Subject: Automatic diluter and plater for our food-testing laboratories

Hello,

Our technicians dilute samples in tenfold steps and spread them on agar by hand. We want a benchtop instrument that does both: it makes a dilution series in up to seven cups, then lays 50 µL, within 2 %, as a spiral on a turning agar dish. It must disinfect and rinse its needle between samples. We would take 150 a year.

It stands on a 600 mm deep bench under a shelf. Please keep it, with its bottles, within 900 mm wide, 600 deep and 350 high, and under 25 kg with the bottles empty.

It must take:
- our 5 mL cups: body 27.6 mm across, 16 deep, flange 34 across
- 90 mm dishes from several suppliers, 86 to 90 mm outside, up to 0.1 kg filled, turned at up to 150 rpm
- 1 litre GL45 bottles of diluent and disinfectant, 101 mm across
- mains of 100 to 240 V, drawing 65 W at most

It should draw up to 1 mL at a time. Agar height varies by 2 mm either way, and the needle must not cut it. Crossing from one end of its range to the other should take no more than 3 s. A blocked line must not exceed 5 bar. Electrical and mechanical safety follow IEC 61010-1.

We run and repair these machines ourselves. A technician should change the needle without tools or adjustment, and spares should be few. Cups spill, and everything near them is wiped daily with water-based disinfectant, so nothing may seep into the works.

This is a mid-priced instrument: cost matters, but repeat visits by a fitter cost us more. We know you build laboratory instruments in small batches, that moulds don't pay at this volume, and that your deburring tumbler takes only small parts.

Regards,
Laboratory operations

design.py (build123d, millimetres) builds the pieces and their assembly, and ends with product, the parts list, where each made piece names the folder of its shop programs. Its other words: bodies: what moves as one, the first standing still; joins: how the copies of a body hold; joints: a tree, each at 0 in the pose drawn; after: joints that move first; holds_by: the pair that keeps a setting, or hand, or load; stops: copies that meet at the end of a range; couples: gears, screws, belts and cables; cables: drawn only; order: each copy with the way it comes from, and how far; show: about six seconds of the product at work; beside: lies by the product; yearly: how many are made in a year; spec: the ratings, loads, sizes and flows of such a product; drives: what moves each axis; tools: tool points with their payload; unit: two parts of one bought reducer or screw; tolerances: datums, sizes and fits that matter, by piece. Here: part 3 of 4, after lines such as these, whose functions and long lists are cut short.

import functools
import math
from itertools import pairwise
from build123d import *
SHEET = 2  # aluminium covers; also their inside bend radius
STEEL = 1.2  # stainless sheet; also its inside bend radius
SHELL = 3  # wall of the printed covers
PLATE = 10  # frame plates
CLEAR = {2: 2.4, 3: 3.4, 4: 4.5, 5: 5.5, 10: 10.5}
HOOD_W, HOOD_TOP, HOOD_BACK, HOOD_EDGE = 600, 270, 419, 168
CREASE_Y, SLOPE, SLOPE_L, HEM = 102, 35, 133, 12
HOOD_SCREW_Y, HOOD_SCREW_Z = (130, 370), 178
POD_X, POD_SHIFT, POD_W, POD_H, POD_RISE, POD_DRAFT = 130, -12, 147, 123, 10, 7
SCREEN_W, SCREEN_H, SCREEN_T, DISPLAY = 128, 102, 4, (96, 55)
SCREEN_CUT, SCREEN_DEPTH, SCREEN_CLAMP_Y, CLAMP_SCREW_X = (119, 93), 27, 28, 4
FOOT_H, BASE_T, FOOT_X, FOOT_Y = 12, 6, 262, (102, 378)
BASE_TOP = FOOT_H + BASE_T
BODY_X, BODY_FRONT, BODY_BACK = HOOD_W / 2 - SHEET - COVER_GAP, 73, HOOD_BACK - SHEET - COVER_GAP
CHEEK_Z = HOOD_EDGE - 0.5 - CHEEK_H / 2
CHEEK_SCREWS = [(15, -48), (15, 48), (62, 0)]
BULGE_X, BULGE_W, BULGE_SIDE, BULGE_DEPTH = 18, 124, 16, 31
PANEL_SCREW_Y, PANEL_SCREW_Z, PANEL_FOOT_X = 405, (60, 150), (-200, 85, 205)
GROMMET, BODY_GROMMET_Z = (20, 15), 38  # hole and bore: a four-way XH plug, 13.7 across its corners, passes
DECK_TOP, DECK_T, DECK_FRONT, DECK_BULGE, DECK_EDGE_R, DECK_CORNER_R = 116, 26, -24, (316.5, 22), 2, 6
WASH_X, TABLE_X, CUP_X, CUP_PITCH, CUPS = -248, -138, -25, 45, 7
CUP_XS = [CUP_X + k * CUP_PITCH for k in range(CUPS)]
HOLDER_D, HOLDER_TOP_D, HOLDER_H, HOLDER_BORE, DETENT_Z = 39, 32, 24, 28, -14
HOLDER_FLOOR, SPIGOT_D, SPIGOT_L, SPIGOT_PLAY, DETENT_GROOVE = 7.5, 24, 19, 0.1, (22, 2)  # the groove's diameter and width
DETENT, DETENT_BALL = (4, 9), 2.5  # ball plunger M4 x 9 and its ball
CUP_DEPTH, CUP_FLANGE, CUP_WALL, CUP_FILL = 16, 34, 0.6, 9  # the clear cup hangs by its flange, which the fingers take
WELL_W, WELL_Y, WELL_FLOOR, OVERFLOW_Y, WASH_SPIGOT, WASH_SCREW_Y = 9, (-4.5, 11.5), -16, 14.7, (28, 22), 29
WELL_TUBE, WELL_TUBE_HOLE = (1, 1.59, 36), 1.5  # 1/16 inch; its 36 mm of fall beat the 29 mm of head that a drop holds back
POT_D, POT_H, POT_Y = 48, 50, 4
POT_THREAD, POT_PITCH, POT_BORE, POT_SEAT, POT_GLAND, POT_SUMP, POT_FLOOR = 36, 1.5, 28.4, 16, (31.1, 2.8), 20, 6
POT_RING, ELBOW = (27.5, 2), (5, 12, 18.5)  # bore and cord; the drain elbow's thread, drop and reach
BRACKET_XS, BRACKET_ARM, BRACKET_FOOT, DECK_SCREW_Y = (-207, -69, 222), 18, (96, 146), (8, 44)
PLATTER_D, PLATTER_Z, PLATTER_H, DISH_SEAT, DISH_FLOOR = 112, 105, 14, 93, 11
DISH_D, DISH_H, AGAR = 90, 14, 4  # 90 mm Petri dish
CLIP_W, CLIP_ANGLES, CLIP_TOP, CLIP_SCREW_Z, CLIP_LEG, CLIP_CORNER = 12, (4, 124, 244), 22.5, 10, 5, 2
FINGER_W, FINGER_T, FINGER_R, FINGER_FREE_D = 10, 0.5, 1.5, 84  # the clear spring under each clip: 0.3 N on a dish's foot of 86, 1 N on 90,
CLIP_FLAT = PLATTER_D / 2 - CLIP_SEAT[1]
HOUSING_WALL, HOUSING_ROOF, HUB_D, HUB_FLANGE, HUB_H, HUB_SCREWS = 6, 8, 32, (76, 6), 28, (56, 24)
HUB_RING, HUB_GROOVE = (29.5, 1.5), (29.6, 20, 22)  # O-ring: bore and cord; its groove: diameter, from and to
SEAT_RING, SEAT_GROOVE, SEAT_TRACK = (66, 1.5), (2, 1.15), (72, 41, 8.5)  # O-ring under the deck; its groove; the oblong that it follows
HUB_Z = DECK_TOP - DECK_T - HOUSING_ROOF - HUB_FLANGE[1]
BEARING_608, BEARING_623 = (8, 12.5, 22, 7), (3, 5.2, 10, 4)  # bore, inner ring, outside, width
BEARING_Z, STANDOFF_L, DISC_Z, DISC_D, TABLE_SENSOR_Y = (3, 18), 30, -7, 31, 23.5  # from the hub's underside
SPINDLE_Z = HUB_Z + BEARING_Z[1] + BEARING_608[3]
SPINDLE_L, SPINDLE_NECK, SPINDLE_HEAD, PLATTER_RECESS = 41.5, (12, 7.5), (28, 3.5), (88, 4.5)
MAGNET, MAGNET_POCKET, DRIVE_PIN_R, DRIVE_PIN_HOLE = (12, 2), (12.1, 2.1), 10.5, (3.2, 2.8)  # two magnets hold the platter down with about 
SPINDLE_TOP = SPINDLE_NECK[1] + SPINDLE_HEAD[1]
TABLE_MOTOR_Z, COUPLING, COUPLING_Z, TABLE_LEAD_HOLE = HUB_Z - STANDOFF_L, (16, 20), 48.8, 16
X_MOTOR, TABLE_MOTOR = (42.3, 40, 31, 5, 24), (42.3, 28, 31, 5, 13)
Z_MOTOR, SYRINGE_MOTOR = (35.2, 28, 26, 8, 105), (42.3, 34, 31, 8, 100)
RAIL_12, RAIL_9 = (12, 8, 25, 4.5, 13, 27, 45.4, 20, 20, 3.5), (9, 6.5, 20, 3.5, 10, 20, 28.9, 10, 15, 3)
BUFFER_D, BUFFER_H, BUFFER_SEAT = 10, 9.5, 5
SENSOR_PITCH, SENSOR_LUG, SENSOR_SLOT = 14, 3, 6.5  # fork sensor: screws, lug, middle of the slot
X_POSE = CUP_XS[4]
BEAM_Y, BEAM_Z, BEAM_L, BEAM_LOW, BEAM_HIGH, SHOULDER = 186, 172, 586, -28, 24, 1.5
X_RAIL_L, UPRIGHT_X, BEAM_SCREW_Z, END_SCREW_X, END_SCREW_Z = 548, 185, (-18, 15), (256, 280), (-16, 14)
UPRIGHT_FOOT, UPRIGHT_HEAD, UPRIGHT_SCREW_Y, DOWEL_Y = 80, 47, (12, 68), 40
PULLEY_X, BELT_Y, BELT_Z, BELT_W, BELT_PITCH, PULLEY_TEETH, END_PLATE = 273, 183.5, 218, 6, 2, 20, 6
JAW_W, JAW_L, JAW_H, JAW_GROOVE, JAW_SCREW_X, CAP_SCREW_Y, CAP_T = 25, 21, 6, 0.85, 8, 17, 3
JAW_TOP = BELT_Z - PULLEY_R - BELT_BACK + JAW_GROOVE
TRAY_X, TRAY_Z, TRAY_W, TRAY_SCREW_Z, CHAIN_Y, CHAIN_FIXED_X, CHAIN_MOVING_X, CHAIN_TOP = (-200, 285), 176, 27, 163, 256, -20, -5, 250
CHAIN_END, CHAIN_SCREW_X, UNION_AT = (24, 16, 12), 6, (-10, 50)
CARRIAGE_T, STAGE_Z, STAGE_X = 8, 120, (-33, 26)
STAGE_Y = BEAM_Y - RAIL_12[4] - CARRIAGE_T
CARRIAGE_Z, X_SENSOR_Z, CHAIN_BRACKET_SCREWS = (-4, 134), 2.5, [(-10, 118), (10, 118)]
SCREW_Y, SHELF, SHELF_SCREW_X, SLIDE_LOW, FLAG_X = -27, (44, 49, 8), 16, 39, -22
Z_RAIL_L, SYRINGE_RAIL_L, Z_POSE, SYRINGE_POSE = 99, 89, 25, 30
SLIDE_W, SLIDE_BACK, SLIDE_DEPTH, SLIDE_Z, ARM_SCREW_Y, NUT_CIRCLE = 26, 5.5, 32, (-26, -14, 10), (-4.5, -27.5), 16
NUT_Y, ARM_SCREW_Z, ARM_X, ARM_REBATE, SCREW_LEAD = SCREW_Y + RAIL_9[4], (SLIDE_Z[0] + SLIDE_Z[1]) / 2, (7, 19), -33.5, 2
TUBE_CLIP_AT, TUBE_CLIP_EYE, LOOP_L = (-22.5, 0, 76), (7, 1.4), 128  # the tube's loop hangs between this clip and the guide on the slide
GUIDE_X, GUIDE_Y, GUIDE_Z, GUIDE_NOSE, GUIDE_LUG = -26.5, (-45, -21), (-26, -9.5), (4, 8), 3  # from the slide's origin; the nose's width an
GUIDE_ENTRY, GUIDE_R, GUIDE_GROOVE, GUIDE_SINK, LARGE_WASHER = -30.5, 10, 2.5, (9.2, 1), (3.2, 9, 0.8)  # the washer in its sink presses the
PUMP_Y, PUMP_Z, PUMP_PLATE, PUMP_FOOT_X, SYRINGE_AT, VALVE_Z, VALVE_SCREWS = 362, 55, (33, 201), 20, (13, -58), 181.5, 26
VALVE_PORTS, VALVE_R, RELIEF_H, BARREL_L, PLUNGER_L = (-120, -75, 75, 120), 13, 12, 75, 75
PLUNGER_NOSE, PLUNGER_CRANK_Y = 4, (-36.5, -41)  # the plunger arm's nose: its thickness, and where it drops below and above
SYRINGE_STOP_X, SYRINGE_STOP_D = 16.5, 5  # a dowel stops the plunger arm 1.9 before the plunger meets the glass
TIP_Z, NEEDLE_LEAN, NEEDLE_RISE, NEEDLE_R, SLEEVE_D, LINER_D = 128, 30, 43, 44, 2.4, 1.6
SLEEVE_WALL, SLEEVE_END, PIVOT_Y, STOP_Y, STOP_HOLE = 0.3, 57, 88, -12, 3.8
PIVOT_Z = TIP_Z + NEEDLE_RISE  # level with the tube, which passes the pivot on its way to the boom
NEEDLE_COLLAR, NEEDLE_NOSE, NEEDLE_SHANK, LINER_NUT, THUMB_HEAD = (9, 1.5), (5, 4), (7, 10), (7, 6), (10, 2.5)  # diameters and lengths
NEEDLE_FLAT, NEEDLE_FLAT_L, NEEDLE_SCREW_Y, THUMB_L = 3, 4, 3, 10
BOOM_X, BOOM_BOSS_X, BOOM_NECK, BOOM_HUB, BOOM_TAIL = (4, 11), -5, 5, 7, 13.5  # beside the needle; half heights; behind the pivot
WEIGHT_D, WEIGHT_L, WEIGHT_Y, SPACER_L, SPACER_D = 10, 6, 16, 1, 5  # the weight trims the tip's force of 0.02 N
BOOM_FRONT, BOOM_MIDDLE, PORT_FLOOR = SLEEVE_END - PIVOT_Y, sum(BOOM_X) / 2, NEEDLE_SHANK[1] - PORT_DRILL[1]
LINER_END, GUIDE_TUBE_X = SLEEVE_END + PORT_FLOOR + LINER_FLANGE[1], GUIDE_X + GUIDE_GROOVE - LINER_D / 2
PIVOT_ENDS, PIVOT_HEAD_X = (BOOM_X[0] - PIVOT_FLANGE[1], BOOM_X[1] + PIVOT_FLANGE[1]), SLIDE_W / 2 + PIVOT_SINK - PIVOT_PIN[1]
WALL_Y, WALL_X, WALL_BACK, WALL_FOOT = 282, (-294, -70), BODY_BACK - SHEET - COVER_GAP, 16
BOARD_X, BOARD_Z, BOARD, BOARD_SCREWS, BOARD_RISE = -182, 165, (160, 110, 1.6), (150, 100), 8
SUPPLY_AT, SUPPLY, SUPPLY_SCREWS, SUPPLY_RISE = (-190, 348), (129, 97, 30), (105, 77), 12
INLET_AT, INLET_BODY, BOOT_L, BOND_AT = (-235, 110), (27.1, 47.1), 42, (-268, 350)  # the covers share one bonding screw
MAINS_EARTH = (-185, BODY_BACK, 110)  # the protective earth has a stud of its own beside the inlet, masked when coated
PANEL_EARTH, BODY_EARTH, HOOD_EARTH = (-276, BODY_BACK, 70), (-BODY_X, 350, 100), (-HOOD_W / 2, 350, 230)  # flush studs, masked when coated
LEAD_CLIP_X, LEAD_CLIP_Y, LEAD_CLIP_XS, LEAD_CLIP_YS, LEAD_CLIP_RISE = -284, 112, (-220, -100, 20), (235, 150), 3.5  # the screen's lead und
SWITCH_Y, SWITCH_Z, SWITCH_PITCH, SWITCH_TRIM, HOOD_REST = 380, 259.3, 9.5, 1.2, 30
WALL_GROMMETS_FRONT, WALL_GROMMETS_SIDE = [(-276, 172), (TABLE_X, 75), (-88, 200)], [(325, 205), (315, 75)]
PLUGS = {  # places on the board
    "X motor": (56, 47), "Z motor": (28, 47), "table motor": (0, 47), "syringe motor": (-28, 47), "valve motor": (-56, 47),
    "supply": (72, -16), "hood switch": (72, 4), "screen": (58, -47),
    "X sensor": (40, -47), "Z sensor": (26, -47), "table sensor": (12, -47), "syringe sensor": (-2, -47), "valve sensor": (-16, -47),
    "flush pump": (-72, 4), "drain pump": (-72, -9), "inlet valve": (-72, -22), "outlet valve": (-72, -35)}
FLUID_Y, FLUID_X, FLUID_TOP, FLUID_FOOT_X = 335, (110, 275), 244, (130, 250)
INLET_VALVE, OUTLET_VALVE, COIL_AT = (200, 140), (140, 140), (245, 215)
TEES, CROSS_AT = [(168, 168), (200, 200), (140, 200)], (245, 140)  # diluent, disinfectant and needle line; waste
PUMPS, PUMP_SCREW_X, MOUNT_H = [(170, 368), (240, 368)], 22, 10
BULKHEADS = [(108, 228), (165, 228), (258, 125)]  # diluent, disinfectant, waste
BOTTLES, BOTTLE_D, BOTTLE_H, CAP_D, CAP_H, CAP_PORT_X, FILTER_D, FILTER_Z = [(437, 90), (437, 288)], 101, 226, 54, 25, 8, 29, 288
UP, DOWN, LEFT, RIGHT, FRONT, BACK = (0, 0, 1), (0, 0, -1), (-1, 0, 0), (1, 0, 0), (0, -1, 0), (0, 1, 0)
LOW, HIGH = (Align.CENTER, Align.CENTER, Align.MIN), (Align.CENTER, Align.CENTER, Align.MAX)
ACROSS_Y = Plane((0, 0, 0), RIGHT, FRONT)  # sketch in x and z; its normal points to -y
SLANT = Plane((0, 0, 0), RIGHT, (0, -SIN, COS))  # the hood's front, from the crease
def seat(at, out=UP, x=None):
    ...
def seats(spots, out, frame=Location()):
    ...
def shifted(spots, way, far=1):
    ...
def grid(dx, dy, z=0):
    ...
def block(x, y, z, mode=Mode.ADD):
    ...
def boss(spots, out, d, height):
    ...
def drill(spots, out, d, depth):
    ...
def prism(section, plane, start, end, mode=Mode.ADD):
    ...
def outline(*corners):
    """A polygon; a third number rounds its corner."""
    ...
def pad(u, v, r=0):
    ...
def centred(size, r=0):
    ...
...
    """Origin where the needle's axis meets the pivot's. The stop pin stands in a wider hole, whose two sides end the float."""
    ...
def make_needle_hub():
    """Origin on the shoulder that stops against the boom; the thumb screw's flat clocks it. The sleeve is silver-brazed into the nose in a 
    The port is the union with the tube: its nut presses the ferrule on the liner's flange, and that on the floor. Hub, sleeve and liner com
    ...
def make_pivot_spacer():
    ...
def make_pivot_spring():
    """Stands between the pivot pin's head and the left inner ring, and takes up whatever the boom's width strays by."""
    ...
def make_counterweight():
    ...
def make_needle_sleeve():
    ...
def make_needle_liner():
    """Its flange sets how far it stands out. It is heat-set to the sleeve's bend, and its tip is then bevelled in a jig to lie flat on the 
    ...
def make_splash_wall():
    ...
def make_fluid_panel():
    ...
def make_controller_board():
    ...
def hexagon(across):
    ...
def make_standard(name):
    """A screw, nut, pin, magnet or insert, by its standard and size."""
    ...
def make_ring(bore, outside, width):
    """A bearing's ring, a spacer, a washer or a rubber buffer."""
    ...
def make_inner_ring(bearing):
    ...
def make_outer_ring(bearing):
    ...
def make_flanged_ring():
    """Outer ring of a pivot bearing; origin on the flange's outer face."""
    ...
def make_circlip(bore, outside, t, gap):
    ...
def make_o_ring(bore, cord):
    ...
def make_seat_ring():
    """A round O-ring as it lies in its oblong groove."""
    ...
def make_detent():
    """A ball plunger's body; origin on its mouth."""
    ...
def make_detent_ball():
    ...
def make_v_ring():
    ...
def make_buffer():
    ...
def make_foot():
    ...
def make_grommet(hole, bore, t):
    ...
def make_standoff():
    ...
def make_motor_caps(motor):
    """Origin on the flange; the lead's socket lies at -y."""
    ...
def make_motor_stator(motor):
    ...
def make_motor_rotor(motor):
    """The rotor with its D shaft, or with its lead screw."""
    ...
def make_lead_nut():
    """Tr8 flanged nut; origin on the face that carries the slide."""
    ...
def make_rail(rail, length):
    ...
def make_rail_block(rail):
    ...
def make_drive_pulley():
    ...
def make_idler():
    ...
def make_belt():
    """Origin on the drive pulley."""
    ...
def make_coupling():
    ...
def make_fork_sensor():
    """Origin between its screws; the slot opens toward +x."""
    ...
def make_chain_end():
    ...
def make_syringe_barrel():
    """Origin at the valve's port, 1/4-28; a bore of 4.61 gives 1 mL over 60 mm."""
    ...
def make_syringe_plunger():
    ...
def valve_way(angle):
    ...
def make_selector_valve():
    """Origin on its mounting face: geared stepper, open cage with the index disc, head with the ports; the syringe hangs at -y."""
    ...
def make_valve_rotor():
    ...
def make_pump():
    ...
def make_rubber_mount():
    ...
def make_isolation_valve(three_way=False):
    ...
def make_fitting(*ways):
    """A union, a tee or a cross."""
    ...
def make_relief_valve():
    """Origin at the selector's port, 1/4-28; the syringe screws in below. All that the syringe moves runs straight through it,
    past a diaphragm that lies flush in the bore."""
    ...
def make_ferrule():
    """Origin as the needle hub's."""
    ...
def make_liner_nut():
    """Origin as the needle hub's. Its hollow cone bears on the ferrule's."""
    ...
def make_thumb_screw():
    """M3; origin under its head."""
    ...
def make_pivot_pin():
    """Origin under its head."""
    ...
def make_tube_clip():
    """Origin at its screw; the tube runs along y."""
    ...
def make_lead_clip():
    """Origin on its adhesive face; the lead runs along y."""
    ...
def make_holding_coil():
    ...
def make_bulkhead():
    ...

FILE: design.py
def make_drain_fitting():
    """Origin on its seat; the hose leaves along y."""
    stud, drop, reach = ELBOW
    with BuildPart() as fitting:
        turned((0, -stud), (3, -stud), (3, 0), (4.5, 0), (4.5, drop + 4, 2), (0, drop + 4))
        prism(hexagon(10), Plane.XY, 0, 4)
        boss([(0, 0, drop)], BACK, 7.5, reach - 2)
        boss([(0, 0, drop)], BACK, 6, reach)  # release collar
        drill([(0, 0, -stud)], DOWN, 2.4, stud + drop)
        drill([(0, reach, drop)], BACK, 3.2, reach)
    return fitting.part


def make_power_supply():
    length, width, high = SUPPLY
    with BuildPart() as supply:
        block((-length / 2, length / 2 - 17), (-width / 2, width / 2), (0, high))
        Box(length, width, 4, align=LOW)
        block((length / 2 - 17, length / 2 - 2), (-46, 22), (0, 17))  # terminals: two plus, two minus, earth, N, L
        for k in range(8):
            block((length / 2 - 17, length / 2 - 2), (9.5 * k - 46, 9.5 * k - 44.5), (17, 25))
        with Locations((-8.5, 0, high)):
            with GridLocations(12, 12, 8, 7):
                Cylinder(3, 2, mode=Mode.SUBTRACT)
        drill(grid(*SUPPLY_SCREWS), DOWN, 3, 3)
    return supply.part


def make_terminal_cover():
    """Origin as the supply's. The wires come in under its lip."""
    end = SUPPLY[0] / 2
    with BuildPart() as cover:
        block((end - 17, end - 0.5), (-46, 22), (25, 26.5))
        block((end - 2, end - 0.5), (-46, 22), (21, 25))
    return cover.part


def make_inlet_boot():
    """Origin as the inlet's, on whose body it is stretched."""
    with BuildPart() as boot:
        prism(centred([side + 2 for side in INLET_BODY], 3.3), Plane.XY, -BOOT_L, -2 * SHEET)
        prism(centred([side - 0.2 for side in INLET_BODY], 2.2), Plane.XY, 1 - BOOT_L, 0, Mode.SUBTRACT)
        prism(pad((-9.5, 9.5), (-18, -9), 2), Plane.XY, -BOOT_L, 0, Mode.SUBTRACT)
    return boot.part


def make_mains_inlet():
    with BuildPart() as inlet:
        prism(outline((-15.5, -25.75, 2), (15.5, -25.75, 2), (26, 0, 8), (15.5, 25.75, 2), (-15.5, 25.75, 2), (-26, 0, 8)), Plane.XY, 0, 3)
        prism(centred(INLET_BODY, 2.3), Plane.XY, -24, 0)
        prism(outline((-12.3, -21.8), (12.3, -21.8), (12.3, -10.2), (7.3, -5.2), (-7.3, -5.2), (-12.3, -10.2)), Plane.XY, -13.5, 3, Mode.SUBTRACT)
        for x, y in ((-7, -15.5), (7, -15.5), (0, -11.5)):
            block((x - 1, x + 1), (y - 2, y + 2), (-13.5, 1.5))
            block((x - 0.4, x + 0.4), (y - 2.4, y + 2.4), (-32, -24))
        block((-11.5, 11.5), (-3.2, 3.8), (3, 4))  # fuse drawer
        prism(outline((-8.8, 3), (8.8, 3), (8.8, 6.5), (0, 4), (-8.8, 4)), ACROSS_Y, -20.3, -7.7)  # rocker
        with Locations((-20, 0, 3), (20, 0, 3)):
            CounterSinkHole(CLEAR[3] / 2, 3.36, 3, 90)
    return inlet.part


def make_hood_switch():
    lever = HOOD_TOP - SHEET - SWITCH_Z
    with BuildPart() as switch:
        block((-9.9, 9.9), (-2.9, 7.3), (0, 6.4))
        prism(outline((-8.6, 7.1), (7.4, lever - 0.4), (7.4, lever), (-8.6, 7.7)), Plane.XY, 1.4, 5)
        for x in (-8, 0.8, 8):
            block((x - 0.25, x + 0.25), (-9.3, -2.9), (1.6, 4.8))
        drill([(s * SWITCH_PITCH / 2, 0, 0) for s in (-1, 1)], DOWN, 2.35, 6.4)
    return switch.part



def make_touchscreen():
    with BuildPart() as screen:
        prism(centred((SCREEN_W, SCREEN_H), 2), Plane.XY, 0, SCREEN_T)
        chamfer(screen.edges().group_by(Axis.Z)[-1], 1)
        prism(centred((SCREEN_CUT[0] - 1, SCREEN_CUT[1] - 1), 2), Plane.XY, -SCREEN_DEPTH, 0)
        prism(centred(DISPLAY), Plane.XY, SCREEN_T - 2, SCREEN_T, Mode.SUBTRACT)
        for x, y, _ in grid(SCREEN_CUT[0] - 1, 2 * SCREEN_CLAMP_Y):
            block((x - 4, x + 4), (y - 4.1, y + 4.1), (-16, -9.8), Mode.SUBTRACT)  # slots for the clamps
            block((x - math.copysign(4, x), x - math.copysign(2, x)), (y - 4.1, y + 4.1), (-18.1, -16), Mode.SUBTRACT)
    return screen.part


def make_display():
    with BuildPart() as display:
        prism(centred(DISPLAY), Plane.XY, SCREEN_T - 2, SCREEN_T - 0.5)
    return display.part


def make_screen_clamp():
    """Hooks into the screen's side; its screw bears on the pod from below."""
    with BuildPart() as clamp:
        block((-3.9, 7.5), (-4, 4), (-16, -12))
        block((-3.9, -2.1), (-4, 4), (-18, -16))
        drill([(CLAMP_SCREW_X, 0, -12)], UP, 3, 4)
    return clamp.part


def make_dish():
    r = DISH_D / 2
    with BuildPart() as dish:
        turned((0, 0), (r, 0, 0.8), (r, DISH_H), (r - 0.8, DISH_H), (r - 0.8, 0.8), (0, 0.8))
    return dish.part


def make_agar():
    with BuildPart() as agar:
        boss([(0, 0, 0.8)], UP, DISH_D - 1.6, AGAR)
    return agar.part


def make_cup():
    """Origin on the holder's rim."""
    r, t = HOLDER_BORE / 2 - 0.2, CUP_WALL
    with BuildPart() as cup:
        turned((0, -CUP_DEPTH), (r, -CUP_DEPTH, 1 + t), (r, 0), (CUP_FLANGE / 2, 0), (CUP_FLANGE / 2, t), (r - t, t), (r - t, t - CUP_DEPTH, 1), (0, t - CUP_DEPTH))
    return cup.part


def make_liquid():
    r, floor = HOLDER_BORE / 2 - 0.2 - CUP_WALL, CUP_WALL - CUP_DEPTH
    with BuildPart() as liquid:
        turned((0, floor), (r, floor, 1), (r, floor + CUP_FILL), (0, floor + CUP_FILL))
    return liquid.part


def make_bottle():
    r, neck = BOTTLE_D / 2, BOTTLE_H - 22
    with BuildPart() as bottle:
        turned((0, 0), (r, 0, 10), (r, 152, 40), (20, neck - 12, 12), (20, neck), (22.5, neck), (22.5, BOTTLE_H), (15.5, BOTTLE_H), (15.5, neck - 12, 15), (r - 3.5, 151, 37), (r - 3.5, 4, 7), (0, 4))
    return bottle.part


def make_bottle_cap():
    """Origin on the bottle's rim."""
    r = CAP_D / 2
    with BuildPart() as cap:
        turned((22.5, 5 - CAP_H), (r, 5 - CAP_H), (r - 1, 5, 2), (15, 5), (15, 2), (22.5, 2))
        with PolarLocations(r + 0.2, 24):
            Cylinder(1.1, 2 * (CAP_H - 9), mode=Mode.SUBTRACT)  # grip flutes
    return cap.part


def make_cap_insert():
    with BuildPart() as insert:
        turned((0, 0), (22, 0), (22, 2), (14.8, 2), (14.8, 3.5), (0, 3.5))
        spots = [(s * CAP_PORT_X, 0, -12) for s in (-1, 1)]
        boss(spots, UP, 3.2, 30)
        drill(spots, DOWN, 2, 30)
    return insert.part


def make_vent_filter():
    r = FILTER_D / 2
    with BuildPart() as vent:
        turned((0.8, -13), (1.6, -13), (1.6, -5), (4, -4), (r - 2, -2.5), (r, -2.5), (r, 2), (r - 2, 2), (4, 3.5), (4, 11), (2.1, 11), (2.1, 4), (0.8, 3))
    return vent.part


# Places
CREASE = Location((0, CREASE_Y, HOOD_TOP))
POD = CREASE * Location((POD_X, 0, 0))
SCREEN = POD * Location(SLANT) * Location((0, POD_SHIFT, POD_RISE))
SCREEN_CLAMPS = [SCREEN * Location(p, (0, 0, 180 * (p[0] < 0))) for p in grid(SCREEN_CUT[0] - 1, 2 * SCREEN_CLAMP_Y)]
BASE = Location((0, 0, BASE_TOP))
BEAM = Location((0, BEAM_Y, BEAM_Z))

TABLE = Location((TABLE_X, 0, 0))
HUB, SPINDLE, PLATTER = (TABLE * Location((0, 0, z)) for z in (HUB_Z, SPINDLE_Z, PLATTER_Z))
HUB_WASHERS = seats(grid(*HUB_SCREWS), DOWN, HUB)
CLIPS = [PLATTER * Rotation(0, 0, a) * Location((CLIP_FLAT, 0, CLIP_SCREW_Z)) for a in CLIP_ANGLES]
POT = Location((WASH_X, POT_Y, DECK_TOP - DECK_T))
DRAIN = POT * seat((0, 0, -POT_H), DOWN, LEFT)
CUP_RIMS = [Location((x, 0, DECK_TOP + HOLDER_H)) for x in CUP_XS]
DETENTS = seats([(x, -SPIGOT_D / 2, DECK_TOP + DETENT_Z) for x in CUP_XS], BACK)
BALL_SEATED = SPIGOT_PLAY - math.sqrt(DETENT_BALL ** 2 - DETENT_GROOVE[1] ** 2) / 2  # on the groove's two edges
LIFT = Location((X_POSE, STAGE_Y, STAGE_Z))
PUMP = Location((PUMP_X, PUMP_Y, PUMP_Z), (0, 0, 180))
STAGES = [(LIFT, Z_RAIL_L, Z_POSE, Z_MOTOR, CARRIAGE_T), (PUMP, SYRINGE_RAIL_L, SYRINGE_POSE, SYRINGE_MOTOR, PLATE)]
SLIDES = [stage * Location((0, -RAIL_9[4], SLIDE_LOW + pose)) for stage, _, pose, *_ in STAGES]
FLAG_SEATS = [slide * seat(p, LEFT, UP) * Location((0, 0, SLIDE_W / 2 + STEEL)) for slide in SLIDES for p in ARM_SPOTS]
TUBE_CLIP = LIFT * seat(TUBE_CLIP_AT, FRONT, LEFT)
GUIDE_WASHER = SLIDES[0] * seat((GUIDE_X + GUIDE_SINK[1], ARM_SCREW_Y[1], ARM_SCREW_Z), LEFT)
UNION = LIFT * Location((*UNION_AT, CHAIN_TOP - STAGE_Z))
STAGE_RAILS = [stage * seat((0, 0, stage_middle(length)), FRONT, UP) for stage, length, *_ in STAGES]
STAGE_BLOCKS = [stage * seat((0, 0, SLIDE_LOW + pose), FRONT, UP) for stage, _, pose, *_ in STAGES]
STAGE_MOTORS = [LIFT * Location((0, SCREW_Y, 0), (0, 0, -90)), PUMP * Location((0, SCREW_Y, 0), (0, 0, 90))]
NUTS = [slide * Location((0, NUT_Y, SLIDE_Z[0])) for slide in SLIDES]
X_MOTOR_AT = seat((-PULLEY_X, BEAM_Y + PLATE + END_PLATE, BELT_Z), FRONT, DOWN) * Rotation(0, 0, 180)
PULLEY = X_MOTOR_AT * Location((0, 0, BEAM_Y + PLATE + END_PLATE - BELT_Y - 11.5))
IDLER = seat((PULLEY_X, BELT_Y + 4.5, BELT_Z), FRONT, RIGHT)
TABLE_MOTOR_AT = TABLE * Location((0, 0, TABLE_MOTOR_Z))
X_MOTOR_CAPS, TABLE_MOTOR_CAPS = X_MOTOR_AT * Rotation(0, 0, -90), TABLE_MOTOR_AT * Rotation(0, 0, 180)
JAW = Location((X_POSE, STAGE_Y + CARRIAGE_T, JAW_TOP))
PIVOT = Location((X_POSE, PIVOT_Y, PIVOT_Z))
PIVOT_AXIS = lambda x: PIVOT * seat((x, 0, 0), RIGHT)
PIVOT_BEARINGS = [PIVOT * seat((x, 0, 0), way) for x, way in zip(PIVOT_ENDS, (RIGHT, LEFT))]
NEEDLE_HUB = PIVOT * seat((0, BOOM_FRONT, 0), BACK, RIGHT)
TIP = Location((X_POSE, 0, TIP_Z))
VALVE = PUMP * seat((SYRINGE_AT[0], 0, VALVE_Z), FRONT, RIGHT)
RELIEF = PUMP * Location((*SYRINGE_AT, VALVE_Z - VALVE_R))
BARREL = RELIEF * Location((0, 0, -RELIEF_H))
PLUNGER = SLIDES[1] * Location((SYRINGE_AT[0], SYRINGE_AT[1] + RAIL_9[4], SLIDE_Z[0]))
SENSORS = [stage * seat((FLAG_X, 0, stage_sensor_z(length)), FRONT, DOWN) for stage, length, *_ in STAGES] + [LIFT * seat((0, CARRIAGE_T, X_SENSOR_Z), BACK, UP), HUB * seat((0, TABLE_SENSOR_Y, 0), DOWN, FRONT)]
CHAIN_ENDS = [Location((CHAIN_FIXED_X, CHAIN_Y, TRAY_Z)), seat((X_POSE + CHAIN_MOVING_X, CHAIN_Y, CHAIN_TOP - STEEL), DOWN, RIGHT)]
CHEEKS = [Location((s * BODY_X, BODY_FRONT, CHEEK_Z), (0, 90 - 90 * s, 0)) for s in (-1, 1)]
BOARD_AT = seat((BOARD_X, WALL_Y + BOARD_RISE, BOARD_Z), BACK, LEFT)
BUFFERS = seats(X_BUFFER_SPOTS, FRONT, BEAM) + seats(stage_buffer_spots(Z_RAIL_L), FRONT, LIFT) + seats(stage_buffer_spots(SYRINGE_RAIL_L)[:1], FRONT, PUMP)
EARTH_STUDS = [seat(PANEL_EARTH, FRONT), *seats([BODY_EARTH, HOOD_EARTH], RIGHT), seat(MAINS_EARTH, FRONT)]
EARTH_SEATS = [stud * Location((0, 0, SHEET)) for stud in EARTH_STUDS] + seats(EARTH_SPOTS, UP)
LEAD_CLIPS = [seat((LEAD_CLIP_X, y, HOOD_TOP - SHEET), DOWN, RIGHT) for y in LEAD_CLIP_YS] + [seat((x, LEAD_CLIP_Y, HOOD_TOP - SHEET), DOWN, BACK) for x in LEAD_CLIP_XS]
SUPPLY_PLACE = Location((*SUPPLY_AT, BASE_TOP + SUPPLY_RISE))
CAPS = [Location((x, y, BOTTLE_H)) for x, y in BOTTLES]


def on_back(x, y, z):
    return seat((x, y, z), BACK, LEFT)


def on_panel(at):
    return on_back(at[0], FLUID_Y, at[1])


def raised(places, far):
    return [p * Location((0, 0, far)) for p in places]


def both_sides(x, spots, inward=False):
    return [seat((s * x, y, z), (-s if inward else s, 0, 0)) for s in (-1, 1) for y, z in spots]


POD_INSERTS = seats(POD_LOW_SPOTS, -SLANT.z_dir, POD) + seats(POD_TOP_SPOTS, DOWN, POD)
CHEEK_INSERTS = [p for cheek in CHEEKS for p in seats([(0, y, z) for y, z in CHEEK_SCREWS], LEFT, cheek)]
HOOD_SIDES = [(y, HOOD_SCREW_Z) for y in HOOD_SCREW_Y]
PANEL_SIDES = [(PANEL_SCREW_Y, z) for z in PANEL_SCREW_Z]

# Fasteners: standard and places. Set screws, the weight's rod, the pivot pin and the screws on carriage, lift and turntable get medium thread-locker;
FASTENERS = {
    "Foot screw": ("ISO4762 M5x10", raised(seats(FOOT_SPOTS, DOWN), BASE_T + 3.4)),
    "Body screw": ("ISO7380 M4x8", raised(seats(BODY_SPOTS, UP), SHEET)),
    "Body nut": ("CLINCH M4", both_sides(BODY_X - SHEET, HOOD_SIDES, True)),
    "Cheek insert": ("INSERT M3x4", CHEEK_INSERTS),
    "Cheek screw": ("ISO7380 M3x6", raised(CHEEK_INSERTS, SHEET)),
    "Bracket screw": ("ISO4762 M5x16", raised(seats(BRACKET_SPOTS, DOWN), BASE_T)),
    "Upright screw": ("ISO4762 M5x16", raised(seats(UPRIGHT_SPOTS, DOWN), BASE_T)),
    "Dowel": ("ISO2338 4x12", raised(seats(DOWEL_SPOTS, UP), -BASE_T)),
    "Beam screw": ("ISO4762 M5x16", raised(seats(BEAM_SPOTS, FRONT, BEAM), -5)),
    "X rail screw": ("ISO4762 M3x8", raised(seats(X_RAIL_SPOTS, FRONT, BEAM), RAIL_12[1] - RAIL_12[3])),
    "Buffer screw": ("ISO4762 M3x10", raised(BUFFERS, BUFFER_SEAT)),
    "Strip screw": ("ISO7380 M3x6", raised(seats(STRIP_SPOTS, DOWN, BEAM), STEEL)),
    "End plate screw": ("ISO4762 M4x12", raised(seats(END_SPOTS, BACK, BEAM), END_PLATE)),
    "X motor screw": ("ISO7380 M3x8", seats(grid(X_MOTOR[2], X_MOTOR[2], END_PLATE - 2), UP, X_MOTOR_AT)),
    "Pulley set screw": ("ISO4026 M3x5", [PULLEY * seat((7, 0, 3.5), RIGHT), PULLEY * seat((0, 7.5, 3.5), BACK)]),
    "Idler screw": ("ISO7380 M5x25", raised([IDLER], 9)),
    "Carriage screw": ("ISO4762 M3x8", raised(seats(X_BLOCK_SPOTS, FRONT, LIFT), -3)),
    "Jaw screw": ("ISO4762 M3x10", raised(seats(JAW_SPOTS, FRONT, LIFT), -3)),
    "Belt cap screw": ("ISO4762 M3x8", raised(seats(CAP_SPOTS, UP, JAW), CAP_T)),
    "Guard screw": ("ISO7380 M3x6", raised(seats(GUARD_SPOTS, BACK, BEAM), STEEL)),
    "Lip screw": ("ISO7380 M3x6", raised(seats(LIP_SPOTS, UP, BEAM), STEEL)),
    "Z rail screw": ("ISO4762 M3x8", raised(seats(stage_rail_spots(Z_RAIL_L), FRONT, LIFT), RAIL_9[1] - RAIL_9[3])),
    "Syringe rail screw": ("ISO4762 M3x8", raised(seats(stage_rail_spots(SYRINGE_RAIL_L), FRONT, PUMP), RAIL_9[1] - RAIL_9[3])),
    "Shelf screw": ("ISO4762 M3x10", [p for stage, *_ in STAGES for p in raised(seats(SHELF_SPOTS, BACK, stage), 5)]),
    "Stage motor screw": ("ISO4762 M3x12", [p for at, stage in zip(STAGE_MOTORS, STAGES) for p in seats(grid(stage[3][2], stage[3][2], SHELF[2]), UP, at)]),
    "Slide screw": ("ISO7380 M3x8", [p for slide in SLIDES for p in seats(SLIDE_SPOTS, FRONT, slide)]),
    "Nut screw": ("ISO4762 M3x16", [p for slide in SLIDES for p in seats(NUT_SPOTS, UP, slide)]),
    "Flag screw": ("ISO7380 M3x8", [FLAG_SEATS[0], *FLAG_SEATS[2:]]),
    "Guide screw": ("ISO7380 M3x20", raised([GUIDE_WASHER], LARGE_WASHER[2])),
    "Tube clip screw": ("ISO7380 M3x6", raised([TUBE_CLIP], 1.2)),
    "Shroud screw": ("ISO7380 M3x6", [p for spots, out in zip((*SHROUD_SPOTS, SHROUD_FRONT_SPOTS), (LEFT, RIGHT, FRONT)) for p in raised(seats(spots, out, LIFT), STEEL)]),
    "Arm screw": ("ISO4762 M3x12", [p for slide in SLIDES for p in raised(seats(ARM_SPOTS, RIGHT, slide), ARM_X[1])]),
    "Sensor screw": ("ISO4762 M3x8", [p for sensor in SENSORS for p in seats(SENSOR_SPOTS, UP, sensor)]),
    "Stop pin": ("ISO2338 3x16", [PIVOT * seat((PIVOT_ENDS[0], STOP_Y, 0), RIGHT)]),
    "Weight rod": ("ROD M3x16", [PIVOT * seat((BOOM_MIDDLE, BOOM_TAIL + 11, 0), BACK)]),
    "Weight lock nut": ("ISO4035 M3", seats([(BOOM_MIDDLE, WEIGHT_Y + WEIGHT_L, 0)], BACK, PIVOT)),
    "Chain bracket screw": ("ISO7380 M3x6", seats([(x, CARRIAGE_T + STEEL, z) for x, z in CHAIN_BRACKET_SCREWS], BACK, LIFT)),
    "Union screw": ("ISO7380 M3x6", [UNION * seat((0, 0, -STEEL), DOWN)]),
    "Tray screw": ("ISO7380 M4x8", seats([(s * UPRIGHT_X, BEAM_Y + PLATE + UPRIGHT_HEAD + STEEL, TRAY_SCREW_Z) for s in (-1, 1)], BACK)),
    "Chain nut": ("CLINCH M3", [p for end in CHAIN_ENDS for p in raised(seats(CHAIN_SPOTS, DOWN, end), STEEL)]),
    "Chain screw": ("ISO7380 M3x6", [p for end in CHAIN_ENDS for p in raised(seats(CHAIN_SPOTS, UP, end), 2)]),
    "Deck insert": ("INSERT M4x6", seats(DECK_SPOTS + HUB_SPOTS, DOWN)),
    "Deck screw": ("ISO4762 M4x25", raised(seats(DECK_SPOTS, DOWN), BRACKET_ARM)),
    "Wash block insert": ("INSERT M3x6", [seat((WASH_X, WASH_SCREW_Y, DECK_TOP), DOWN)]),
    "Wash block screw": ("ISO4762 M3x12", [seat((WASH_X, WASH_SCREW_Y, DECK_TOP - 6), DOWN)]),
    "Hub screw": ("ISO4762 M4x20", raised(HUB_WASHERS, 0.9)),
    "Standoff screw": ("ISO4762 M3x8", seats(grid(TABLE_MOTOR[2], TABLE_MOTOR[2], HUB_FLANGE[1] - 3.2), UP, HUB)),
    "Disc set screw": ("ISO4026 M3x4", [HUB * seat((7.5, 0, DISC_Z + 4.2), RIGHT)]),
    "Coupling set screw": ("ISO4026 M3x4", seats([(6, 0, COUPLING_Z + 4), (7.5, 0, COUPLING_Z + COUPLING[1] - 4)], RIGHT, TABLE)),
    "Drive pin": ("ISO2338 3x6", [SPINDLE * Location((DRIVE_PIN_R, 0, SPINDLE_NECK[1]))]),
    "Magnet": (f"MAGNET {MAGNET[0]}x{MAGNET[1]}", [SPINDLE * seat((0, 0, SPINDLE_TOP + side * MAGNET_POCKET[1]), (0, 0, -side)) for side in (-1, 1)]),
    "Clip screw": ("ISO7045 M2x5", [clip * seat((FINGER_T + STEEL, 0, 0), RIGHT) for clip in CLIPS]),
    "Pump plate screw": ("ISO4762 M5x16", raised(seats(PUMP_SPOTS, DOWN), BASE_T)),
    "Valve screw": ("ISO4762 M3x10", raised(seats(VALVE_SPOTS, BACK, PUMP), 5)),
    "Syringe stop": (f"ISO2338 {SYRINGE_STOP_D}x28", raised(seats(SYRINGE_STOP_SPOTS, FRONT, PUMP), -PLATE)),
    "Plunger screw": ("ISO4762 M3x8", [PLUNGER * seat((0, 0, -PLUNGER_NOSE - 0.8), DOWN)]),
    "Pump screw": ("ISO7380 M4x8", raised(seats(MOUNT_SPOTS, UP), MOUNT_H + 2)),
    "Fluid panel screw": ("ISO7380 M4x8", raised(seats(FLUID_SPOTS, UP), SHEET)),
    "Fitting screw": ("ISO7380 M3x6", raised(seats(FLUID_M3_SPOTS, FRONT), SHEET)),
    "Coil screw": ("ISO7380 M4x8", [seat((COIL_AT[0], FLUID_Y - SHEET, COIL_AT[1]), FRONT)]),
    "Supply screw": ("ISO4762 M3x20", raised(seats(SUPPLY_SPOTS, DOWN), BASE_T)),
    "Earth screw": ("ISO7380 M4x8", raised(EARTH_SEATS[4:], 1.5)),
    "Earth stud": ("STUD M4x10", EARTH_STUDS),
    "Earth nut": ("ISO4032 M4", raised(EARTH_SEATS[:4], 1.5)),
    "Wall screw": ("ISO7380 M4x8", raised(seats(WALL_SPOTS, UP), STEEL)),
    "Board standoff": ("STANDOFF M3x8", seats(BOARD_SPOTS, BACK)),
    "Board screw": ("ISO7380 M3x6", raised(seats(BOARD_SPOTS, BACK), BOARD_RISE + BOARD[2])),
    "Switch screw": ("ISO4762 M2x10", seats(SWITCH_SPOTS, RIGHT)),
    "Switch nut": ("ISO4032 M2", raised(seats(SWITCH_SPOTS, LEFT), STEEL + 6.4)),
    "Panel nut": ("CLINCH M4", both_sides(BODY_X - 2 * SHEET, PANEL_SIDES, True) + raised(seats(HOOD_BACK_SPOTS + BULGE_SPOTS, FRONT), SHEET)),
    "Inlet nut": ("CLINCH M3", raised(seats(INLET_SPOTS, FRONT), SHEET)),
    "Inlet screw": ("ISO10642 M3x8", raised(seats(INLET_SPOTS, BACK), 3)),
    "Bulkhead nut": ("ISO4035 M10x1", seats([(x, BODY_BACK - SHEET, z) for x, z in BULKHEADS], FRONT)),
    "Panel foot screw": ("ISO7380 M4x8", raised(seats(PANEL_SPOTS, UP), SHEET)),
    "Panel side screw": ("ISO7380 M4x8", both_sides(BODY_X, PANEL_SIDES)),
    "Clamp screw": ("ISO4762 M3x16", [clamp * seat((CLAMP_SCREW_X, 0, -SHELL - 16), DOWN) for clamp in SCREEN_CLAMPS]),
    "Pod insert": ("INSERT M3x4", POD_INSERTS),
    "Pod screw": ("ISO7380 M3x6", raised(POD_INSERTS, SHEET)),
    "Hood screw": ("ISO7380 M4x8", both_sides(HOOD_W / 2, HOOD_SIDES) + raised(seats(HOOD_BACK_SPOTS, BACK), HOOD_BACK - BODY_BACK)),
    "Cover screw": ("ISO7380 M4x8", raised(seats(BULGE_SPOTS, BACK), 4)),
}


def fasteners(name):
    standard, places = FASTENERS[name]
    return [p * make_standard(standard) for p in places]


def copies(piece, places):
    return [p * piece for p in places]


if __name__ == "__main__":
    assembly = Compound(children=[
        BASE * make_base_plate(),  # Base plate-1
        *copies(make_foot(), raised(seats(FOOT_SPOTS, UP), -BASE_T)),  # Foot
        BASE * make_lower_body(),  # Lower body-1
        *copies(make_cheek(), CHEEKS),  # Cheek
        BASE * make_rear_panel(),  # Rear panel-1
        CREASE * make_hood(),  # Hood-1
        POD * make_screen_pod(),  # Screen pod-1
        SCREEN * make_touchscreen(),  # Touchscreen-1
        SCREEN * make_display(),  # Display-1
        *copies(make_screen_clamp(), SCREEN_CLAMPS),  # Screen clamp
        Location((BULGE_X, BODY_BACK, HOOD_TOP)) * make_syringe_cover(),  # Syringe cover-1
        *copies(make_grommet(*GROMMET, SHEET), seats(FRONT_GROMMETS, FRONT)),  # Body grommet
        *copies(make_deck_bracket(), [Location((x, 0, BASE_TOP)) for x in BRACKET_XS]),  # Deck bracket
        Location((0, 0, DECK_TOP)) * make_deck(),  # Deck-1
        Location((0, 0, DECK_TOP)) * make_deck_seal(),  # Deck seal-1
        *copies(make_cup_holder(), [Location((x, 0, DECK_TOP)) for x in CUP_XS]),  # Cup holder
        *copies(make_detent(), DETENTS),  # Holder detent
        *copies(make_detent_ball(), raised(DETENTS, BALL_SEATED)),  # Detent ball
        *copies(make_cup(), CUP_RIMS),  # Cup
        CUP_RIMS[0] * make_liquid(),  # Sample-1
        CUP_RIMS[1] * make_liquid(),  # Dilution-1
        Location((WASH_X, 0, DECK_TOP)) * make_wash_block(),  # Wash block-1
        seat((WASH_X, 0, DECK_TOP + WELL_FLOOR), DOWN) * make_ring(*WELL_TUBE),  # Well tube-1
        POT * make_wash_pot(),  # Wash pot-1
        POT * Location((0, 0, POT_SEAT - POT_GLAND[1] + POT_RING[1] / 2)) * make_o_ring(*POT_RING),  # Pot O-ring-1
        DRAIN * make_drain_fitting(),  # Drain fitting-1
        TABLE * Location((0, 0, DECK_TOP - DECK_T)) * make_turntable_housing(),  # Turntable housing-1
        TABLE * Location((0, 0, DECK_TOP - DECK_T)) * make_housing_seal(),  # Housing seal-1
        TABLE * Location((0, 0, DECK_TOP - DECK_T - SEAT_GROOVE[1] + SEAT_RING[1] / 2)) * make_seat_ring(),  # Seat O-ring-1
        HUB * make_bearing_hub(),  # Bearing hub-1
        HUB * Location((0, 0, sum(HUB_GROOVE[1:]) / 2)) * make_o_ring(*HUB_RING),  # Hub O-ring-1
        *copies(make_ring(4.1, 7.6, 0.9), HUB_WASHERS),  # Hub spring washer
        *copies(make_outer_ring(BEARING_608), [HUB * Location((0, 0, z)) for z in BEARING_Z]),  # Spindle bearing outer ring
        *copies(make_inner_ring(BEARING_608), [HUB * Location((0, 0, z)) for z in BEARING_Z]),  # Spindle bearing inner ring
        HUB * Location((0, 0, BEARING_Z[0] + BEARING_608[3])) * make_bearing_spacer(),  # Bearing spacer-1
        HUB * Location((0, 0, BEARING_Z[0] + BEARING_608[3])) * make_inner_spacer(),  # Inner spacer-1
        HUB * Location((0, 0, BEARING_Z[0] - 1)) * make_circlip(18.5, 23, 1, 5),  # Bore circlip-1
        HUB * Location((0, 0, BEARING_Z[0] - 0.8)) * make_circlip(7.6, 10.6, 0.8, 1.8),  # Shaft circlip-1
        SPINDLE * make_spindle(),  # Spindle-1
        HUB * Location((0, 0, HUB_H)) * make_v_ring(),  # V-ring-1
        HUB * Location((0, 0, DISC_Z)) * make_index_disc(),  # Index disc-1
        TABLE * Location((0, 0, COUPLING_Z)) * make_coupling(),  # Coupling-1
        *copies(make_standoff(), seats(grid(TABLE_MOTOR[2], TABLE_MOTOR[2]), UP, TABLE_MOTOR_AT)),  # Motor standoff
        TABLE_MOTOR_CAPS * make_motor_caps(TABLE_MOTOR),  # Table motor caps-1
        TABLE_MOTOR_AT * make_motor_stator(TABLE_MOTOR),  # Table motor stator-1
        TABLE_MOTOR_AT * make_motor_rotor(TABLE_MOTOR),  # Table motor rotor-1
        PLATTER * make_platter(),  # Platter-1
        *copies(make_dish_clip(), CLIPS),  # Dish clip
        *copies(make_clip_finger(), CLIPS),  # Clip finger
        PLATTER * Location((0, 0, DISH_FLOOR)) * make_dish(),  # Petri dish-1
        PLATTER * Location((0, 0, DISH_FLOOR)) * make_agar(),  # Agar-1
        *copies(make_upright(), [Location((s * UPRIGHT_X, BEAM_Y + PLATE, BASE_TOP)) for s in (-1, 1)]),  # Upright
        BEAM * make_beam(),  # Beam-1
        BEAM * seat((0, 0, 0), FRONT, RIGHT) * make_rail(RAIL_12, X_RAIL_L),  # X rail-1
        BEAM * seat((X_POSE, 0, 0), FRONT, RIGHT) * make_rail_block(RAIL_12),  # X block-1
        *copies(make_buffer(), BUFFERS),  # Buffer
        BEAM * make_position_strip(),  # Position strip-1
        Location((-PULLEY_X, BEAM_Y + PLATE, BELT_Z)) * make_motor_plate(),  # Motor plate-1
        X_MOTOR_CAPS * make_motor_caps(X_MOTOR),  # X motor caps-1
        X_MOTOR_AT * make_motor_stator(X_MOTOR),  # X motor stator-1
        X_MOTOR_AT * make_motor_rotor(X_MOTOR),  # X motor rotor-1
        PULLEY * make_drive_pulley(),  # Drive pulley-1
        Location((PULLEY_X, BEAM_Y + PLATE, BELT_Z)) * make_tensioner(),  # Tensioner-1
        IDLER * make_idler(),  # Idler pulley-1
        IDLER * make_ring(5, 7, 9),  # Idler inner race-1
        IDLER * Location((0, 0, -8)) * make_ring(5.2, 7, 8),  # Idler spacer-1
        seat((-PULLEY_X, BELT_Y, BELT_Z), FRONT, RIGHT) * make_belt(),  # Timing belt-1
        BEAM * make_belt_guard(),  # Belt guard-1
        BEAM * make_guard_lip(),  # Guard lip-1
        LIFT * make_carriage_plate(),  # Carriage plate-1
        JAW * make_belt_jaw(),  # Belt jaw-1
        JAW * make_belt_cap(),  # Belt cap-1
        LIFT * make_chain_bracket(),  # Chain bracket-1
        Location((0, BEAM_Y + PLATE + UPRIGHT_HEAD, TRAY_Z)) * make_chain_tray(),  # Chain tray-1
        *copies(make_chain_end(), CHAIN_ENDS),  # Chain end link
        *copies(make_motor_shelf(), [LIFT, PUMP]),  # Motor shelf

        *copies(make_slide(), SLIDES),  # Slide
        *copies(make_flag(), SLIDES),  # Flag
        TUBE_CLIP * make_tube_clip(),  # Tube clip-1
        SLIDES[0] * make_tube_guide(),  # Tube guide-1
        GUIDE_WASHER * make_ring(*LARGE_WASHER),  # Guide washer-1
        LIFT * make_lift_shroud(),  # Lift shroud-1
        UNION * make_fitting(FRONT, BACK),  # Needle union-1
        *copies(make_fork_sensor(), SENSORS),  # Home sensor
        STAGE_RAILS[0] * make_rail(RAIL_9, Z_RAIL_L),  # Z rail-1
        STAGE_BLOCKS[0] * make_rail_block(RAIL_9),  # Z block-1
        STAGE_MOTORS[0] * make_motor_caps(Z_MOTOR),  # Z motor caps-1
        STAGE_MOTORS[0] * make_motor_stator(Z_MOTOR),  # Z motor stator-1
        STAGE_MOTORS[0] * make_motor_rotor(Z_MOTOR),  # Z lead screw-1
        NUTS[0] * make_lead_nut(),  # Z nut-1
        SLIDES[0] * make_boom_arm(),  # Boom arm-1
        PIVOT * make_boom(),  # Boom-1
        *copies(make_flanged_ring(), PIVOT_BEARINGS),  # Pivot bearing outer ring
        *copies(make_inner_ring(BEARING_623), PIVOT_BEARINGS),  # Pivot bearing inner ring
        PIVOT_AXIS(PIVOT_ENDS[1]) * make_pivot_spacer(),  # Pivot spacer-1
        PIVOT_AXIS(PIVOT_HEAD_X) * make_pivot_spring(),  # Pivot spring-1
        PIVOT * seat((PIVOT_HEAD_X, 0, 0), LEFT) * make_pivot_pin(),  # Pivot pin-1
        PIVOT * seat((BOOM_MIDDLE, WEIGHT_Y, 0), BACK) * make_counterweight(),  # Counterweight-1
        NEEDLE_HUB * make_needle_hub(),  # Needle hub-1
        NEEDLE_HUB * make_ferrule(),  # Ferrule-1
        NEEDLE_HUB * make_liner_nut(),  # Liner nut-1
        NEEDLE_HUB * seat((NEEDLE_FLAT + THUMB_L, 0, NEEDLE_SCREW_Y), RIGHT) * make_thumb_screw(),  # Thumb screw-1
        TIP * make_needle_sleeve(),  # Needle sleeve-1
        TIP * make_needle_liner(),  # Needle liner-1
        PUMP * make_pump_plate(),  # Pump plate-1
        STAGE_RAILS[1] * make_rail(RAIL_9, SYRINGE_RAIL_L),  # Syringe rail-1
        STAGE_BLOCKS[1] * make_rail_block(RAIL_9),  # Syringe block-1
        STAGE_MOTORS[1] * make_motor_caps(SYRINGE_MOTOR),  # Syringe motor caps-1
        STAGE_MOTORS[1] * make_motor_stator(SYRINGE_MOTOR),  # Syringe motor stator-1
        STAGE_MOTORS[1] * make_motor_rotor(SYRINGE_MOTOR),  # Syringe lead screw-1
        NUTS[1] * make_lead_nut(),  # Syringe nut-1
        SLIDES[1] * make_plunger_arm(),  # Plunger arm-1
        BARREL * make_syringe_barrel(),  # Syringe barrel-1
        PLUNGER * make_syringe_plunger(),  # Syringe plunger-1
        PLUNGER * seat((0, 0, -PLUNGER_NOSE), DOWN) * make_ring(3.1, 6.2, 0.8),  # Lock washer-1
        VALVE * make_selector_valve(),  # Selector valve-1
        VALVE * make_valve_rotor(),  # Valve rotor-1
        *copies(make_rubber_mount(), seats(MOUNT_SPOTS, UP)),  # Rubber mount
        *copies(make_pump(), [Location((x, y, BASE_TOP + MOUNT_H)) for x, y in PUMPS]),  # Pump
        BASE * make_fluid_panel(),  # Fluid panel-1
        on_panel(INLET_VALVE) * make_isolation_valve(three_way=True),  # Inlet valve-1
        on_panel(OUTLET_VALVE) * make_isolation_valve(),  # Isolation valve-1
        RELIEF * make_relief_valve(),  # Relief valve-1
        *copies(make_fitting(LEFT, RIGHT, FRONT), map(on_panel, TEES)),  # Tee
        on_panel(CROSS_AT) * make_fitting(LEFT, RIGHT, FRONT, BACK),  # Cross-1
        on_panel(COIL_AT) * make_holding_coil(),  # Holding coil-1
        *copies(make_bulkhead(), [on_back(x, BODY_BACK, z) for x, z in BULKHEADS]),  # Bulkhead union
        *copies(make_ring(3.2, 6, SUPPLY_RISE), seats(SUPPLY_SPOTS, UP)),  # Supply spacer
        SUPPLY_PLACE * make_power_supply(),  # Power supply-1
        SUPPLY_PLACE * make_terminal_cover(),  # Terminal cover-1
        *copies(make_ring(4.3, 8, 1), raised(EARTH_SEATS, 0.5)),  # Earth terminal
        *copies(make_ring(4.3, 8, 0.5), EARTH_SEATS),  # Toothed washer
        *copies(make_lead_clip(), LEAD_CLIPS),  # Lead clip
        on_back(INLET_AT[0], BODY_BACK, INLET_AT[1]) * make_mains_inlet(),  # Mains inlet-1
        on_back(INLET_AT[0], BODY_BACK, INLET_AT[1]) * make_inlet_boot(),  # Inlet boot-1
        BASE * make_splash_wall(),  # Splash wall-1
        *copies(make_grommet(*GROMMET, STEEL), seats([(x, WALL_Y, z) for x, z in WALL_GROMMETS_FRONT], FRONT) + seats([(WALL_X[1], y, z) for y, z in WALL_GROMMETS_SIDE], RIGHT)),  # Wall grommet
        BOARD_AT * make_controller_board(),  # Controller board-1
        seat((WALL_X[1] - STEEL, SWITCH_Y, SWITCH_Z), LEFT, FRONT) * make_hood_switch(),  # Hood switch-1
        *copies(make_bottle(), [Location((x, y, 0)) for x, y in BOTTLES]),  # Bottle
        *copies(make_bottle_cap(), CAPS),  # Bottle cap
        *copies(make_cap_insert(), CAPS),  # Cap insert
        *copies(make_ring(3.2, 5, FILTER_Z - BOTTLE_H - 14), [cap * Location((-CAP_PORT_X, 0, 8)) for cap in CAPS]),  # Vent tube
        *copies(make_vent_filter(), [Location((x - CAP_PORT_X, y, FILTER_Z)) for x, y in BOTTLES]),  # Vent filter
        *fasteners("Foot screw"),  # Foot screw
        *fasteners("Body screw"),  # Body screw
        *fasteners("Body nut"),  # Body nut
        *fasteners("Cheek insert"),  # Cheek insert
        *fasteners("Cheek screw"),  # Cheek screw
        *fasteners("Bracket screw"),  # Bracket screw
        *fasteners("Upright screw"),  # Upright screw
        *fasteners("Dowel"),  # Dowel
        *fasteners("Beam screw"),  # Beam screw
        *fasteners("X rail screw"),  # X rail screw
        *fasteners("Buffer screw"),  # Buffer screw
        *fasteners("Strip screw"),  # Strip screw
        *fasteners("End plate screw"),  # End plate screw
        *fasteners("X motor screw"),  # X motor screw
        *fasteners("Pulley set screw"),  # Pulley set screw
        *fasteners("Idler screw"),  # Idler screw
        *fasteners("Carriage screw"),  # Carriage screw
        *fasteners("Jaw screw"),  # Jaw screw
        *fasteners("Belt cap screw"),  # Belt cap screw
        *fasteners("Guard screw"),  # Guard screw
        *fasteners("Lip screw"),  # Lip screw
        *fasteners("Z rail screw"),  # Z rail screw
        *fasteners("Syringe rail screw"),  # Syringe rail screw
        *fasteners("Shelf screw"),  # Shelf screw
        *fasteners("Stage motor screw"),  # Stage motor screw
        *fasteners("Slide screw"),  # Slide screw
        *fasteners("Nut screw"),  # Nut screw
        *fasteners("Flag screw"),  # Flag screw
        *fasteners("Guide screw"),  # Guide screw
        *fasteners("Tube clip screw"),  # Tube clip screw
        *fasteners("Shroud screw"),  # Shroud screw
        *fasteners("Arm screw"),  # Arm screw
        *fasteners("Sensor screw"),  # Sensor screw
        *fasteners("Stop pin"),  # Stop pin
        *fasteners("Weight rod"),  # Weight rod
        *fasteners("Weight lock nut"),  # Weight lock nut
        *fasteners("Chain bracket screw"),  # Chain bracket screw
        *fasteners("Union screw"),  # Union screw
        *fasteners("Tray screw"),  # Tray screw
        *fasteners("Chain nut"),  # Chain nut
        *fasteners("Chain screw"),  # Chain screw
        *fasteners("Deck insert"),  # Deck insert
        *fasteners("Deck screw"),  # Deck screw
        *fasteners("Wash block insert"),  # Wash block insert
        *fasteners("Wash block screw"),  # Wash block screw
        *fasteners("Hub screw"),  # Hub screw
        *fasteners("Standoff screw"),  # Standoff screw
        *fasteners("Disc set screw"),  # Disc set screw
        *fasteners("Coupling set screw"),  # Coupling set screw
        *fasteners("Drive pin"),  # Drive pin
        *fasteners("Magnet"),  # Magnet
        *fasteners("Clip screw"),  # Clip screw
        *fasteners("Pump plate screw"),  # Pump plate screw
        *fasteners("Valve screw"),  # Valve screw
        *fasteners("Syringe stop"),  # Syringe stop
        *fasteners("Plunger screw"),  # Plunger screw
        *fasteners("Pump screw"),  # Pump screw
        *fasteners("Fluid panel screw"),  # Fluid panel screw
        *fasteners("Fitting screw"),  # Fitting screw
        *fasteners("Coil screw"),  # Coil screw
        *fasteners("Supply screw"),  # Supply screw
        *fasteners("Earth screw"),  # Earth screw
        *fasteners("Earth stud"),  # Earth stud
        *fasteners("Earth nut"),  # Earth nut
        *fasteners("Wall screw"),  # Wall screw
        *fasteners("Board standoff"),  # Board standoff
        *fasteners("Board screw"),  # Board screw
        *fasteners("Switch screw"),  # Switch screw
        *fasteners("Switch nut"),  # Switch nut
        *fasteners("Panel nut"),  # Panel nut
        *fasteners("Inlet nut"),  # Inlet nut
        *fasteners("Inlet screw"),  # Inlet screw
        *fasteners("Bulkhead nut"),  # Bulkhead nut
        *fasteners("Panel foot screw"),  # Panel foot screw
        *fasteners("Panel side screw"),  # Panel side screw
        *fasteners("Clamp screw"),  # Clamp screw
        *fasteners("Pod insert"),  # Pod insert
        *fasteners("Pod screw"),  # Pod screw
        *fasteners("Hood screw"),  # Hood screw
        *fasteners("Cover screw"),  # Cover screw
    ])


# Leads and tubes

def laid(d, finish, *corners, bend=4):
    """A lead or tube along straight runs, with bends of so many diameters. A body's name among the corners passes those after it to that body."""
    body, points = "frame", []
    for c in corners:
        if isinstance(c, str):
            body = c
        else:
            points.append((body, Vector(c)))
    ways = [(b - a).normalized() for (_, a), (_, b) in pairwise(points)]
    runs = [(b - a).length * (0.95 if k in (0, len(ways) - 1) else 0.48) for k, ((_, a), (_, b)) in enumerate(pairwise(points))]
    through = [(*points[0], ways[0])]
    for (body, p), a, b, before, after in zip(points[1:], ways, ways[1:], runs, runs[1:]):
        cut = min(max(bend * d * math.tan(math.radians(a.get_angle(b)) / 2), 2 * d), before, after)
        through += [(body, p - a * cut, a), (body, p + b * cut, b)]
    through.append((*points[-1], ways[-1]))
    return {"d": d, "finish": finish, "through": [[body, list(p), list(way)] for body, p, way in through]}


def draped(d, finish, start, end, *points):
    """A free tube, smooth through its points; start and end are its directions there."""
    points = [Vector(p) for p in points]
    ways = [Vector(start), *[(c - a).normalized() for a, c in zip(points, points[2:])], Vector(end)]
    return {"d": d, "finish": finish, "through": [["frame", list(p), list(w)] for p, w in zip(points, ways)]}


def spot(place, *local):
    return tuple((place * Location(local)).position)


def plug(name, lane, side=0):
    """From a socket of the board back to a lane of the rear bay."""
    x, y, z = spot(BOARD_AT, PLUGS[name][0], PLUGS[name][1] + side, BOARD[2] + 7)
    return (x, y, z), (x, lane, z)


def socket(place, motor, lead):
    """Toward a stepper's socket."""
    return [spot(place, 0, -motor[0] / 2 - 5 - far, 5 - motor[1]) for far in (lead, 0)]


def sensor_lead(k, lead=12):
    return [spot(SENSORS[k], -3.5 - far, 0, SENSOR_SLOT) for far in (lead, 0)]


def terminal(k, high, far=22):
    """Down beside the supply, and in under its terminal cover."""
    x, y, z = spot(SUPPLY_PLACE, SUPPLY[0] / 2 - 9.5, 9.5 * k - 40.5, 18.3)
    return [(x + far, y, high), (x + far, y, z), (x, y, z)]


def ring_terminal(k, way):
    return shifted([spot(EARTH_SEATS[k], 0, 0, 1.5)], way, 4)[0]


def inlet_tab(x, y, lane):
    return [(INLET_AT[0] - x, far, INLET_AT[1] + y) for far in (BODY_BACK - 32, lane)]


def front_wall(k, lane, reach, dx=0, dz=0):
    """From a lane through a grommet of the splash wall's front."""
    x, z = WALL_GROMMETS_FRONT[k]
    return (x + dx, lane, z + dz), (x + dx, reach, z + dz)


def side_wall(k, reach, dy=0, dz=0):
    y, z = WALL_GROMMETS_SIDE[k]
    return (WALL_X[1] - 24, y + dy, z + dz), (reach, y + dy, z + dz)


def valve_port(k):
    return [spot(VALVE, *(valve_way(VALVE_PORTS[k]) * far + Vector(0, 0, -SYRINGE_AT[1]))) for far in (22, 30)]


def port(at, way, reach, lead=12, lane=None):
    """Away from a port on the fluid panel, and back to a lane."""
    points = [tuple(Vector(at[0], FLUID_Y + 9, at[1]) + Vector(way) * far) for far in (reach, reach + lead)]
    return points + [(points[1][0], lane, points[1][2])] if lane else points


def pump_port(k, side, high):
    return [(PUMPS[k][0] + 8 * side, PUMPS[k][1], z) for z in (BASE_TOP + MOUNT_H + 64, high)]


def bulkhead(k, lead=14):
    return [(BULKHEADS[k][0], BODY_BACK - 17 - far, BULKHEADS[k][1]) for far in (0, lead)]


def needle_line():
    """From the union over the carriage plate and down to its clip, then in a hanging loop that rolls on the plate, inside the shroud.
    From the guide it runs level past the pivot to the stylus, and adds 0.002 N at the tip."""
    (x, y, clip_z), top = spot(TUBE_CLIP, TUBE_CLIP_EYE[0], 3, TUBE_CLIP_EYE[1]), spot(UNION, 0, -15, 9)
    guide = [spot(SLIDES[0], GUIDE_TUBE_X, p.X, p.Y) for p in guide_line()]
    (x1, y1, entry_z), lane = guide[0], STAGE_Y - 8
    r = (y - y1) / 2
    level = (clip_z + entry_z + math.pi * r - LOOP_L) / 2
    through = {"carriage": [(top, FRONT), ((x, lane + 13, top[2]), FRONT), ((x, lane, top[2] - 13), DOWN), ((x, lane, clip_z + 27), DOWN), ((x, y, clip_z + 6), DOWN), ((x, y, clip_z), DOWN)],
               "lift": [((x, y, level), DOWN), (((x + x1) / 2, y - r, level - r), FRONT), ((x1, y1, level), UP), *zip(guide, (UP, UP, (0, -1, 1), FRONT, FRONT))],
               "boom": [(spot(NEEDLE_HUB, 0, 0, NEEDLE_SHANK[1] + LINER_NUT[1]), FRONT), ((X_POSE, LINER_END, PIVOT_Z), FRONT)]}
    return {"d": PTFE[0], "finish": PTFE[1], "through": [[body, list(p), list(Vector(way).normalized())] for body, points in through.items() for p, way in points]}


def chain(dy=0, dz=0):
    """Along the drag chain, from its fixed link to its moving one."""
    low, high = TRAY_Z + 8 + dz, CHAIN_TOP - STEEL - 8 - dz
    fixed, moving, y = CHAIN_FIXED_X + CHAIN_END[0] / 2, X_POSE + CHAIN_MOVING_X + CHAIN_END[0] / 2, CHAIN_Y + dy
    return [["frame", [fixed, y, low], list(RIGHT)], ["frame", [CHAIN_LOOP_X, y, low], list(RIGHT)], ["frame", [CHAIN_LOOP_X + (high - low) / 2, y, (low + high) / 2], list(UP)],
            ["frame", [CHAIN_LOOP_X, y, high], list(LEFT)], ["carriage", [moving, y, high], list(LEFT)]]


def through_chain(d, finish, dy, dz, before, after):
    way = chain(dy, dz)
    (_, (x0, y, low), _), (_, (x1, _, high), _) = way[0], way[-1]
    first = laid(d, finish, *before, (x0 - 44, y, low), (x0 - 2, y, low))
    last = laid(d, finish, "carriage", (x1 - 2, y, high), (x1 - 36 - dy, y, high), *after)
    return {**first, "through": first["through"] + way[1:-1] + last["through"]}
